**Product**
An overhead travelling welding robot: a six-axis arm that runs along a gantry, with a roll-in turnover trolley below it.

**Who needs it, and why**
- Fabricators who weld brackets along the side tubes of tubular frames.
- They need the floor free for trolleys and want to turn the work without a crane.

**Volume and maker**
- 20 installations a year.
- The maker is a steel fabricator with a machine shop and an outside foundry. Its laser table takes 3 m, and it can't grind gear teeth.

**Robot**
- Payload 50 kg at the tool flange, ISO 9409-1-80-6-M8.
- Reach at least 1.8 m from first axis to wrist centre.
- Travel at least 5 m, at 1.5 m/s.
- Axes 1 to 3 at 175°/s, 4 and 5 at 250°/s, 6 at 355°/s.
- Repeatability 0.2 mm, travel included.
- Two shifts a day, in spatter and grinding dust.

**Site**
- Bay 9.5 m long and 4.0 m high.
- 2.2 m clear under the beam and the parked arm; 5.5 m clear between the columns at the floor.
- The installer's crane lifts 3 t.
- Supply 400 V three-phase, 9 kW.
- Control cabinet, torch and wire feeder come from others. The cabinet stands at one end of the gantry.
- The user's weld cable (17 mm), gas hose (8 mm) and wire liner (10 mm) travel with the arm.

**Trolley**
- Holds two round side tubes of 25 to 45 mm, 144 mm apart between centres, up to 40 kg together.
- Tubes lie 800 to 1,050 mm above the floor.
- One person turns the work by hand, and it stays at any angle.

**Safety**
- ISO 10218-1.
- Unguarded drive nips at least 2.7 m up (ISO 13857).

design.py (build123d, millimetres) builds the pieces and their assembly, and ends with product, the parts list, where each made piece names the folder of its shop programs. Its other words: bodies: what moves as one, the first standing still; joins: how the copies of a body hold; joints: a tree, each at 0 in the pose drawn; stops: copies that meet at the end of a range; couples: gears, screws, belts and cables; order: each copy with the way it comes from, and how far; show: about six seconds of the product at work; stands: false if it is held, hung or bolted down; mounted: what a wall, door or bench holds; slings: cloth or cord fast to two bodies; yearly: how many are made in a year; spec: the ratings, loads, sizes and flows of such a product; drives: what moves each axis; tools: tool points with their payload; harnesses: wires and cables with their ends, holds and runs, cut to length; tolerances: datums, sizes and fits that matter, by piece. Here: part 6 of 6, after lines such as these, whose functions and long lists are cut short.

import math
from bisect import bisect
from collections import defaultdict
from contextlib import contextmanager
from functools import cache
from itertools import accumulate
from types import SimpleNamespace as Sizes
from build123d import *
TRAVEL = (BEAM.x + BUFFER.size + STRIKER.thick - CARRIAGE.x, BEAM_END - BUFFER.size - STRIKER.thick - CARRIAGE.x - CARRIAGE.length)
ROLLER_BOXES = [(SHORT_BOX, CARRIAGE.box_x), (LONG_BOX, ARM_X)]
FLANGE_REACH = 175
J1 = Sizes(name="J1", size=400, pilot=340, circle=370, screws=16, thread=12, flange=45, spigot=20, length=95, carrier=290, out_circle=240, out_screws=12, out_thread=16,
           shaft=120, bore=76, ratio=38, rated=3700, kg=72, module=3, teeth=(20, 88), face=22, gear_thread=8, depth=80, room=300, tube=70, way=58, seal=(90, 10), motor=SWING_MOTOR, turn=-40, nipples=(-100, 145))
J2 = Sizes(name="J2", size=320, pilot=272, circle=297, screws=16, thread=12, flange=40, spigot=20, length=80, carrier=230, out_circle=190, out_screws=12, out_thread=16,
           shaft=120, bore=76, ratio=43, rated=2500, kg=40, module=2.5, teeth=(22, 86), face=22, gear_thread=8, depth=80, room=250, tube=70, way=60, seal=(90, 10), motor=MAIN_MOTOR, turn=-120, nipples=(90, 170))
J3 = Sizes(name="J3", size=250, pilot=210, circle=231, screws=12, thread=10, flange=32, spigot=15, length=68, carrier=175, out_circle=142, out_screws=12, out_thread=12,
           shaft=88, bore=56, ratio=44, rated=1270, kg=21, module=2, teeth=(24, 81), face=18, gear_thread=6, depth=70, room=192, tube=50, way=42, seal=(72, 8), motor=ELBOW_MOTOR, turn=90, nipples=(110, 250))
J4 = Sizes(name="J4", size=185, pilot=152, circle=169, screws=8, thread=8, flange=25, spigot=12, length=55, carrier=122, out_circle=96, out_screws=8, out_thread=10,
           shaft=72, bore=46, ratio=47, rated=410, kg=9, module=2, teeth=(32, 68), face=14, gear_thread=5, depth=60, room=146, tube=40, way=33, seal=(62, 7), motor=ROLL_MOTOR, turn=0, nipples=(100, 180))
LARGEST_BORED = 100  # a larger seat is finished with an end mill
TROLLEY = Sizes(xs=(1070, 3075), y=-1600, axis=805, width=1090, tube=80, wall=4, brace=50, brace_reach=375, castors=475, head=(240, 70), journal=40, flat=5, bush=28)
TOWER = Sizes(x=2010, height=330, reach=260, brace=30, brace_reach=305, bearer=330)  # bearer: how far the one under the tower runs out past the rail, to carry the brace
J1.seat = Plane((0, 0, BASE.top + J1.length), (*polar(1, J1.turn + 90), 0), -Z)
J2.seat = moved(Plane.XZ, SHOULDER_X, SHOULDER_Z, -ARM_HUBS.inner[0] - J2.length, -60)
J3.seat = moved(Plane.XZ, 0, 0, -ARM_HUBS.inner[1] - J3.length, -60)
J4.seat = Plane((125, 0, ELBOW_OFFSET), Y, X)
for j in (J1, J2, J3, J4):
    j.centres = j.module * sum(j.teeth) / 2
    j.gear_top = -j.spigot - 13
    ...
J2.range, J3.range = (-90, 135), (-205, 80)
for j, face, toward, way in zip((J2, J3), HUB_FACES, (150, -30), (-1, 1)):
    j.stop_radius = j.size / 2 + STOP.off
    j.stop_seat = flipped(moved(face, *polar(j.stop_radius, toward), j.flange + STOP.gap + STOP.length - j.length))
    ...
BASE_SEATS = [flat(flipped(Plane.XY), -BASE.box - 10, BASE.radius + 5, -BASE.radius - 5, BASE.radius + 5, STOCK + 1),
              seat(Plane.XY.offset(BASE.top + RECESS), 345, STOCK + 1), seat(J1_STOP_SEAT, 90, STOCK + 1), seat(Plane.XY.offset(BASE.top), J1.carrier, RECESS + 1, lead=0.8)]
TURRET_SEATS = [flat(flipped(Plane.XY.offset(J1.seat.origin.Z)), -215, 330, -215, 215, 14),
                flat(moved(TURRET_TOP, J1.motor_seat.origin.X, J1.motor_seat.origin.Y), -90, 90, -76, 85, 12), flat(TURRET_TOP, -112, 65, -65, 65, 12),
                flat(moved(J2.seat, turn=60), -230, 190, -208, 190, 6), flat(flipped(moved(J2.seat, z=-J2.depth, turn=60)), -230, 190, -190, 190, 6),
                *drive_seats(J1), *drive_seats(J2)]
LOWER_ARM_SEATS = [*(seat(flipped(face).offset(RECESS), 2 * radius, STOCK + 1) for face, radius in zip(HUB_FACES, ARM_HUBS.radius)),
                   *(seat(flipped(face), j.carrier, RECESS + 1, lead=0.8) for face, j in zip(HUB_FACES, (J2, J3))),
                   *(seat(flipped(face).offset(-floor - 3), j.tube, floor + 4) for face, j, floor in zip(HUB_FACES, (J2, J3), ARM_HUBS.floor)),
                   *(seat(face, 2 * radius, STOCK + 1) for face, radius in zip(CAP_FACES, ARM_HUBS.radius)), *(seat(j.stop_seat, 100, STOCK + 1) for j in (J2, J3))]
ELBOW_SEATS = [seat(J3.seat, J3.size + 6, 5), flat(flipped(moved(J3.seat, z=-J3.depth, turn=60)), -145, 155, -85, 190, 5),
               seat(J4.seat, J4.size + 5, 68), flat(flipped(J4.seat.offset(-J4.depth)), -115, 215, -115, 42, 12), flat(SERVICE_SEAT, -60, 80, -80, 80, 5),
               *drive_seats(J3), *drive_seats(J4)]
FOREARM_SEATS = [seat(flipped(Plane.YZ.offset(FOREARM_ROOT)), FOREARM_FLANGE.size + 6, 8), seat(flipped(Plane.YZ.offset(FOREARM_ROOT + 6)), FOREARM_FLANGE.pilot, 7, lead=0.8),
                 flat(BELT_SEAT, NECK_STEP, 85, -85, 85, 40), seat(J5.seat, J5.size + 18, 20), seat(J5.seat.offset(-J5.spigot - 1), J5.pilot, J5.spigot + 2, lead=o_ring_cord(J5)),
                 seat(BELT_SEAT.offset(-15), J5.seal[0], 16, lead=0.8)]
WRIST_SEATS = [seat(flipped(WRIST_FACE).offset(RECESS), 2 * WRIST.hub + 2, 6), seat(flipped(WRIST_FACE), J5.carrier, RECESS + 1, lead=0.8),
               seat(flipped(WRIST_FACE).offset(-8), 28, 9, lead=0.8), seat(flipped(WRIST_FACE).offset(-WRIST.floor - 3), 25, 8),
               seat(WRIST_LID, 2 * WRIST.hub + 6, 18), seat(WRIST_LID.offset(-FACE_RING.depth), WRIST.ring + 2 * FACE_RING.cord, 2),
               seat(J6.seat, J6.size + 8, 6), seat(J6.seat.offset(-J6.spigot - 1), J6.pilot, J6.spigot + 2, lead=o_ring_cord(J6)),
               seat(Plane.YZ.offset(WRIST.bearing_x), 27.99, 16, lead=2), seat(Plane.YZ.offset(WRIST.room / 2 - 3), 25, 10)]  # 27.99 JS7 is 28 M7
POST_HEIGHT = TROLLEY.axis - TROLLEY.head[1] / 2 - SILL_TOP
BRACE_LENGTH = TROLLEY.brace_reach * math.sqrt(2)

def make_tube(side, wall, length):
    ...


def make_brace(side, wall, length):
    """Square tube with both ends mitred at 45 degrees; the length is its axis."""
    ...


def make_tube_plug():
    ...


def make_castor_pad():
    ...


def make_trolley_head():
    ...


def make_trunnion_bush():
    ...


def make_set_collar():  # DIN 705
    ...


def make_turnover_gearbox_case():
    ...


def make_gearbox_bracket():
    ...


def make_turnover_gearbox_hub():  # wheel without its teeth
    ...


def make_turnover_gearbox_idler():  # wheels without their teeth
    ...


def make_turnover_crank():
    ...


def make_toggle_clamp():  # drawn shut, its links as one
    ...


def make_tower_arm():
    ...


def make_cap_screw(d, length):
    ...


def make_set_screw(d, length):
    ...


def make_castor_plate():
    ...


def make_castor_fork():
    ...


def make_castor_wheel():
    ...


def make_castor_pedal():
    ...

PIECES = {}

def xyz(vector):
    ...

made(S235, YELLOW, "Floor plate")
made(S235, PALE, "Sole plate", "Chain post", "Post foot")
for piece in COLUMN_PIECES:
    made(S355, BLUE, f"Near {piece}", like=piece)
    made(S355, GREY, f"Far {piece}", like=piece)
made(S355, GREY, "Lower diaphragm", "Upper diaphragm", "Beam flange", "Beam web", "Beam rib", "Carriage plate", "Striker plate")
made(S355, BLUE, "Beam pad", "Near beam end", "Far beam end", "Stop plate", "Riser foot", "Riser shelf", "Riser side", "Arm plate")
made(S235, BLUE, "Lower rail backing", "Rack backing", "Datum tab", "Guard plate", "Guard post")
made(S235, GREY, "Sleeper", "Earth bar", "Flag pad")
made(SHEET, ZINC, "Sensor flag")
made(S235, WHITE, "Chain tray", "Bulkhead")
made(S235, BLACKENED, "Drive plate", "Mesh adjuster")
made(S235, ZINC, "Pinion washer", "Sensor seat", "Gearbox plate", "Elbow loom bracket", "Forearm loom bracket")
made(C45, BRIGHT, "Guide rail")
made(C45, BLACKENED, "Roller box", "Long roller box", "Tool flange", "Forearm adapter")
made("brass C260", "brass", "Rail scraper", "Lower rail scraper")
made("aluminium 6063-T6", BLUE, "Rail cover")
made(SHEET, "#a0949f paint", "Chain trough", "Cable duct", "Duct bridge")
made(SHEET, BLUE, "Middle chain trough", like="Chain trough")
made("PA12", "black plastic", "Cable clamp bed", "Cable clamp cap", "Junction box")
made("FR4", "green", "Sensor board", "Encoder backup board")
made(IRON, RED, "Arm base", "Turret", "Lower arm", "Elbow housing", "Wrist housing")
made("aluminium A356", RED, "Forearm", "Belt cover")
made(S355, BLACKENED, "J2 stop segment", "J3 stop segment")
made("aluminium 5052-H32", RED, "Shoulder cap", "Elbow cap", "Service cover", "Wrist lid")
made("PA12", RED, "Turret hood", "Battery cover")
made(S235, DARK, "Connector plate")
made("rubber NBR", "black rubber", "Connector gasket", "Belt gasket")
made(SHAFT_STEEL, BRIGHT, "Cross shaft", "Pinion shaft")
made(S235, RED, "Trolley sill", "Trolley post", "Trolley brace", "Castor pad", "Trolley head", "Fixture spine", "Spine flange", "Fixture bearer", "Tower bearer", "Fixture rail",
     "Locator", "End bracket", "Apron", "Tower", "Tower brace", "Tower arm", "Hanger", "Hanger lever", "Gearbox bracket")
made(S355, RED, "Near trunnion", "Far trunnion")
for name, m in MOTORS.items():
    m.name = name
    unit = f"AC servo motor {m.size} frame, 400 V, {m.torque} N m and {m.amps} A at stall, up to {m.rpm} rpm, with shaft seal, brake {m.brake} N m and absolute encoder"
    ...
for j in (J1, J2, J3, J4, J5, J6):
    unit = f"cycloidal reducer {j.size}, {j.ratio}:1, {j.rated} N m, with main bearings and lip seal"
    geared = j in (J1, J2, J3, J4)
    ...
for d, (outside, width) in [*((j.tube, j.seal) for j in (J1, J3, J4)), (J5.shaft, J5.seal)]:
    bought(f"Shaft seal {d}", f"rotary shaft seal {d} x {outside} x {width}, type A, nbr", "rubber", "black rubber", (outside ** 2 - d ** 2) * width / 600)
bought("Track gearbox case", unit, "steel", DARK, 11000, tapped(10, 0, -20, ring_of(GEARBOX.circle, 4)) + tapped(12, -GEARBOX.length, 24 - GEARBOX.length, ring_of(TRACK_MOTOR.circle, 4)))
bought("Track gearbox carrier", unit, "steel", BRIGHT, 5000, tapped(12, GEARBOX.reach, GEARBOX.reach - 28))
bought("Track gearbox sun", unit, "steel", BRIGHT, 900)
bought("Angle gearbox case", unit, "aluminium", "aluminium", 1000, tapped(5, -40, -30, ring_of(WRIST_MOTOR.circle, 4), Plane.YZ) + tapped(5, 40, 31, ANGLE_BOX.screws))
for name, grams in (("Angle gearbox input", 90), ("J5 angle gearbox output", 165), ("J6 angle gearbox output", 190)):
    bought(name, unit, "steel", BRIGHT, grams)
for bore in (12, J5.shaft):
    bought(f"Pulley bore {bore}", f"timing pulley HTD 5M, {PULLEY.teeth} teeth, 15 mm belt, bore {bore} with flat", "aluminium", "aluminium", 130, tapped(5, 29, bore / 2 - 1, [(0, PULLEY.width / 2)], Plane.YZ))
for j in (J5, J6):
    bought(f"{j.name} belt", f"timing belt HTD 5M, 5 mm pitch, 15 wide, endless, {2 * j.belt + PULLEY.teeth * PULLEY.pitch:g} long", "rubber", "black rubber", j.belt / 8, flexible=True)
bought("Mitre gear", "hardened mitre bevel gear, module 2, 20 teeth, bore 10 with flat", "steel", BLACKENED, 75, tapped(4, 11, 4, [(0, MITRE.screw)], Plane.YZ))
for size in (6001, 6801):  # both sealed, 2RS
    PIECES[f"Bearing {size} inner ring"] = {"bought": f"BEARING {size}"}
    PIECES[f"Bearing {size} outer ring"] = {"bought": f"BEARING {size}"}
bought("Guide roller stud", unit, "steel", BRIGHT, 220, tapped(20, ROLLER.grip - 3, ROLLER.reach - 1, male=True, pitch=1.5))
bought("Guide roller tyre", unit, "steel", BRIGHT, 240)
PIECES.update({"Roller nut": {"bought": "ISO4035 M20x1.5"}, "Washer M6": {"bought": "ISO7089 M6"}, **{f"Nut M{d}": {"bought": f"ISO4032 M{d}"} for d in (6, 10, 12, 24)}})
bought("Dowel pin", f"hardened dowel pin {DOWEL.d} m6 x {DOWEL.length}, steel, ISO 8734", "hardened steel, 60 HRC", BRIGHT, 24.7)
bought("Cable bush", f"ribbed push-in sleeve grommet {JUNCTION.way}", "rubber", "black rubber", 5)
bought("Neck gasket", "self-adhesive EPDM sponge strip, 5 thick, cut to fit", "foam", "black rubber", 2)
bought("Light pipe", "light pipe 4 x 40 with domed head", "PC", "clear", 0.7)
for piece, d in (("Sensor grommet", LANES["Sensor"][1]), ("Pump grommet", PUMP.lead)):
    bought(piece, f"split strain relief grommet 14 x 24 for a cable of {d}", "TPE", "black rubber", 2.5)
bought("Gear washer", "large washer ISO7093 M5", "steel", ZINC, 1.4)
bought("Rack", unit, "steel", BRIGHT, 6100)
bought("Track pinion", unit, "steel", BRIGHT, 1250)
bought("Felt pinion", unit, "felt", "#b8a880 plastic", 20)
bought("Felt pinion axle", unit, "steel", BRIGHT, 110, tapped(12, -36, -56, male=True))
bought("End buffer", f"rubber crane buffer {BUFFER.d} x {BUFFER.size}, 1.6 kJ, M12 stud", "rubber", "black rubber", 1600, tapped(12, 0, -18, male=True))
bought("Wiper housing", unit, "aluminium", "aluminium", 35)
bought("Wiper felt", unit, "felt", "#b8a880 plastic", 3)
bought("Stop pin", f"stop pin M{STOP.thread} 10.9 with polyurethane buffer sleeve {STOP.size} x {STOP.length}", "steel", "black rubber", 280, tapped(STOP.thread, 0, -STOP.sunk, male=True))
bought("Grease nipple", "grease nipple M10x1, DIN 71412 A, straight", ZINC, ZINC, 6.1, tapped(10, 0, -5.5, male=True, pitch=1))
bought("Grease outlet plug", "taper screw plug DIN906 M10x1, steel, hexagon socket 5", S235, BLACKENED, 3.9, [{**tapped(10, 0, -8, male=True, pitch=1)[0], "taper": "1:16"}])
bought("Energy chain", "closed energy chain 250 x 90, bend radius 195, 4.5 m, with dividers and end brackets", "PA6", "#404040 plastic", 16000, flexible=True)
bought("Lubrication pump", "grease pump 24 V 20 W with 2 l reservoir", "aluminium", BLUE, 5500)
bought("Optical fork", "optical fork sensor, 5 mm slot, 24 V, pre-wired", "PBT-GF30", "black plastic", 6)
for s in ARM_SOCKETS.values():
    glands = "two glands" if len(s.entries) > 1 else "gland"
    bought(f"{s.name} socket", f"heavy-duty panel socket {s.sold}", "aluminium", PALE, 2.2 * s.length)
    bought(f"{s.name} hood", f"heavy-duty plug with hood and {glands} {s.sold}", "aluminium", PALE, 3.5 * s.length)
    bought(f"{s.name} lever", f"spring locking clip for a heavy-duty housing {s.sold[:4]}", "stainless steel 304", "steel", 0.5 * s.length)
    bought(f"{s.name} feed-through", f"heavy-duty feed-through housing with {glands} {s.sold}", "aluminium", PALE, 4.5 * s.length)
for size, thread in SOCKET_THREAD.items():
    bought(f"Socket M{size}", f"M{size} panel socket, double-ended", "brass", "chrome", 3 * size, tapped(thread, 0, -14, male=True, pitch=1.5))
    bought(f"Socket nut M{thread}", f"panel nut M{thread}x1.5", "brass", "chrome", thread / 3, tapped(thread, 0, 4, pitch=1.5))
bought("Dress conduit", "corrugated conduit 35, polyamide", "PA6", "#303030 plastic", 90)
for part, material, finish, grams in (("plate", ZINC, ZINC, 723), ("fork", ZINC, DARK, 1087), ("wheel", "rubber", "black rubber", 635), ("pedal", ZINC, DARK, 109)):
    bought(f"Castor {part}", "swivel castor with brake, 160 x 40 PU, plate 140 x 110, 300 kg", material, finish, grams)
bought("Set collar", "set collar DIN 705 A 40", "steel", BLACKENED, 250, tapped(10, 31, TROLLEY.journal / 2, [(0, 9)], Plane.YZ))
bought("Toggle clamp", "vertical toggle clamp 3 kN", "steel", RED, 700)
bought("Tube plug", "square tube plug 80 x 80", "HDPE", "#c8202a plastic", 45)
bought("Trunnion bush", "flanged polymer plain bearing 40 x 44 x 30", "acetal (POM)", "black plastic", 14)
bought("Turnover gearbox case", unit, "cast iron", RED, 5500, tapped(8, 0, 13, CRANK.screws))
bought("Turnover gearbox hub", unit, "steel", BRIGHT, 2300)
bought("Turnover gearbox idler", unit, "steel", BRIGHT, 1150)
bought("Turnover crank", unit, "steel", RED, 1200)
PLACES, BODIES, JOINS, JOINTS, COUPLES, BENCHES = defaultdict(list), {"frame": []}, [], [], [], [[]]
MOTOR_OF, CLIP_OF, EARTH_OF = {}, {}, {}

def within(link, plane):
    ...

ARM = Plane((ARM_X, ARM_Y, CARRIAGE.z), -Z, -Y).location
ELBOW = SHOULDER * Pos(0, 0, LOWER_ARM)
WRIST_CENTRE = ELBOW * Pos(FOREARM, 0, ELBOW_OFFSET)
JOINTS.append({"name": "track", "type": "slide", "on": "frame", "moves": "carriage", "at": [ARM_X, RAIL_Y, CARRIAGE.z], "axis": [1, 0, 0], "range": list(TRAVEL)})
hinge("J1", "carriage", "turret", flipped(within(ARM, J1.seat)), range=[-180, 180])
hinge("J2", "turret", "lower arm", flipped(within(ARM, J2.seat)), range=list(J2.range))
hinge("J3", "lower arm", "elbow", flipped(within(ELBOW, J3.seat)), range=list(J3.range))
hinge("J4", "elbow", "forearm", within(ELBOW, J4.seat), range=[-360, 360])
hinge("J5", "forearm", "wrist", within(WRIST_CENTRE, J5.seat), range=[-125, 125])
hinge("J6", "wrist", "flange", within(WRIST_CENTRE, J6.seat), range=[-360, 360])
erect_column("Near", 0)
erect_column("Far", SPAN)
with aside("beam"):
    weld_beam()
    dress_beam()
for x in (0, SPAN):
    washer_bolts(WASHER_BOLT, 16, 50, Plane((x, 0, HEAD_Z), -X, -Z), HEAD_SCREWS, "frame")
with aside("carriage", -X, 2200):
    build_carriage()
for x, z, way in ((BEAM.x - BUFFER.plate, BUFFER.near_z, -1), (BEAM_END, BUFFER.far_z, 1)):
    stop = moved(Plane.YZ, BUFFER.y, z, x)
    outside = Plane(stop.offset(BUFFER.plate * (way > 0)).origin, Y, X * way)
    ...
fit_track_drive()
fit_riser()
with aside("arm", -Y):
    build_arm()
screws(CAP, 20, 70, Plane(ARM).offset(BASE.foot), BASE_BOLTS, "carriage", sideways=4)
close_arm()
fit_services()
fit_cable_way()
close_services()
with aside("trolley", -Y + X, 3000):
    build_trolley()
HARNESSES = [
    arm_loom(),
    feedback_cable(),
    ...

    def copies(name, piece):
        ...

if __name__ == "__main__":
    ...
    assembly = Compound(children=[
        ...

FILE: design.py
        *copies("Tower brace", make_brace(TOWER.brace, 3, TOWER.brace_reach * math.sqrt(2))),  # Tower brace
        *copies("Tower arm", make_tower_arm()),  # Tower arm
        *copies("Toggle clamp", make_toggle_clamp()),  # Toggle clamp
        *copies("Cap screw M6x12", make_cap_screw(6, 12)),  # Cap screw M6x12
        *copies("Trolley sill", make_tube(TROLLEY.tube, TROLLEY.wall, TROLLEY.width)),  # Trolley sill
        *copies("Trolley post", make_tube(TROLLEY.tube, TROLLEY.wall, POST_HEIGHT)),  # Trolley post
        *copies("Trolley head", make_trolley_head()),  # Trolley head
        *copies("Trolley brace", make_brace(TROLLEY.brace, 3, BRACE_LENGTH)),  # Trolley brace
        *copies("Castor pad", make_castor_pad()),  # Castor pad
        *copies("Tube plug", make_tube_plug()),  # Tube plug
        *copies("Trunnion bush", make_trunnion_bush()),  # Trunnion bush
        *copies("Castor plate", make_castor_plate()),  # Castor plate
        *copies("Castor fork", make_castor_fork()),  # Castor fork
        *copies("Castor wheel", make_castor_wheel()),  # Castor wheel
        *copies("Castor pedal", make_castor_pedal()),  # Castor pedal
        *copies("Gearbox bracket", make_gearbox_bracket()),  # Gearbox bracket
        *copies("Turnover gearbox case", make_turnover_gearbox_case()),  # Turnover gearbox case
        *copies("Turnover gearbox hub", make_turnover_gearbox_hub()),  # Turnover gearbox hub
        *copies("Turnover gearbox idler", make_turnover_gearbox_idler()),  # Turnover gearbox idler
        *copies("Turnover crank", make_turnover_crank()),  # Turnover crank
        *copies("Set collar", make_set_collar()),  # Set collar
        *copies("Set screw M10x12", make_set_screw(10, 12)),  # Set screw M10x12
    ])


def fits_of(seats, position):
    """A casting's locating bores, bored to grade 7 or milled to grade 8; the first is its datum. Their positions keep the gears' centre distances."""
    bores = [s for s in seats if s.fit]
    return {"general": "ISO 2768-mK", "datums": [xyz(bores[0].on.from_local_coords((bores[0].d / 2 - r, 0, z))) for r, z in ((3, 0), (0, 2))],
            "features": [{"at": xyz(s.on.offset(2).origin), "d": s.d, "size": "H8" if s.d > LARGEST_BORED else "JS7" if s.d % 1 else "H7", "position": position} for s in bores]}


def grease_flow(j, link):
    """Fresh grease goes in at the nipple, and drives the old out where the plug is taken off."""
    inlet, outlet = (xyz(within(link, j.seat).from_local_coords((x, y, j.room_back + 3))) for x, y in j.grease)
    return {"of": "grease", "bar": 0.3, "in": inlet, "out": outlet}


SEATS = {"Arm base": (BASE_SEATS, 0.1), "Turret": (TURRET_SEATS, 0.08), "Lower arm": (LOWER_ARM_SEATS, 0.12), "Elbow housing": (ELBOW_SEATS, 0.08), "Forearm": (FOREARM_SEATS, 0.12), "Wrist housing": (WRIST_SEATS, 0.06)}
RATINGS = {"track": (5500, 12000, 1500), "J1": (3700, 8000, 175), "J2": (2500, 6200, 175), "J3": (1270, 3180, 175), "J4": (250, 700, 250), "J5": (206, 600, 250), "J6": (130, 300, 355)}  # held without end, peak, speed
# J1 lies level, and the arm stretched out sideways with 50 kg asks up to 3,620 N m of it; 30 N m through 167:1, with a fifth lost, give 4,000.
product = {
    "name": "Gantry-mounted welding robot arm",
    "yearly": 20,
    "pieces": PIECES,
    "bodies": BODIES,
    "joins": JOINS,
    "joints": JOINTS,
    "couples": COUPLES,
    "stops": [{"joint": "track", "at": at, "between": [f"Striker plate-{k + 1}", f"End buffer-{k + 1}"]} for k, at in enumerate(TRAVEL)],
    "slings": [["Energy chain-1", "frame", "carriage"]],
    "drives": [{"joint": axis, "by": [MOTOR_OF[axis].stator, MOTOR_OF[axis].rotor], "rated": rated, "peak": peak, "speed": speed, "brake": True, **({"with": "J5"} if axis == "J6" else {})}
               for axis, (rated, peak, speed) in RATINGS.items()],
    "tools": [{"on": "Tool flange-1", "at": xyz((WRIST_CENTRE * Pos(FLANGE_REACH, 0, 0)).position), "payload_kg": 50}],
    "harnesses": HARNESSES,
    "order": BENCHES[0],
    "show": [
        {"move": {"J2": -8, "J3": 20, "J5": 25, "J6": 90}, "seconds": 1},
        {"move": {"track": 450}, "seconds": 1, "steady": True},
        {"move": {"J2": -30, "J3": 25, "J5": 5}, "seconds": 0.7},
        {"move": {"track": 1400, "J1": 12, "J4": 90, "J5": -40, "J6": -90}, "seconds": 1.2},
        {"move": {"track": 4200, "J1": -35, "J2": -15, "J3": -40, "J4": -90, "J5": 70, "J6": 180}, "seconds": 2.2},
    ],
    # The dowel holes of roller boxes and racks are reamed through both pieces once these are aligned; the programs ream each piece alone
    "tolerances": {**{name: fits_of(*seats) for name, seats in SEATS.items()}, "together": [["Carriage plate", box.name] for box, _ in ROLLER_BOXES]},
    "stands": False,
    "mounted": ["Floor plate-1", "Floor plate-2"],  # the trolley stands free on the floor
    "spec": {"grams": 5500000, "volts": 400, "watts": 9000,  # estimates: about 5 t for gantry and arm, and the floor plates and trolley
             "flows": [grease_flow(j, link) for j, link in ((J1, ARM), (J2, ARM), (J3, ELBOW), (J4, ELBOW))]},
}
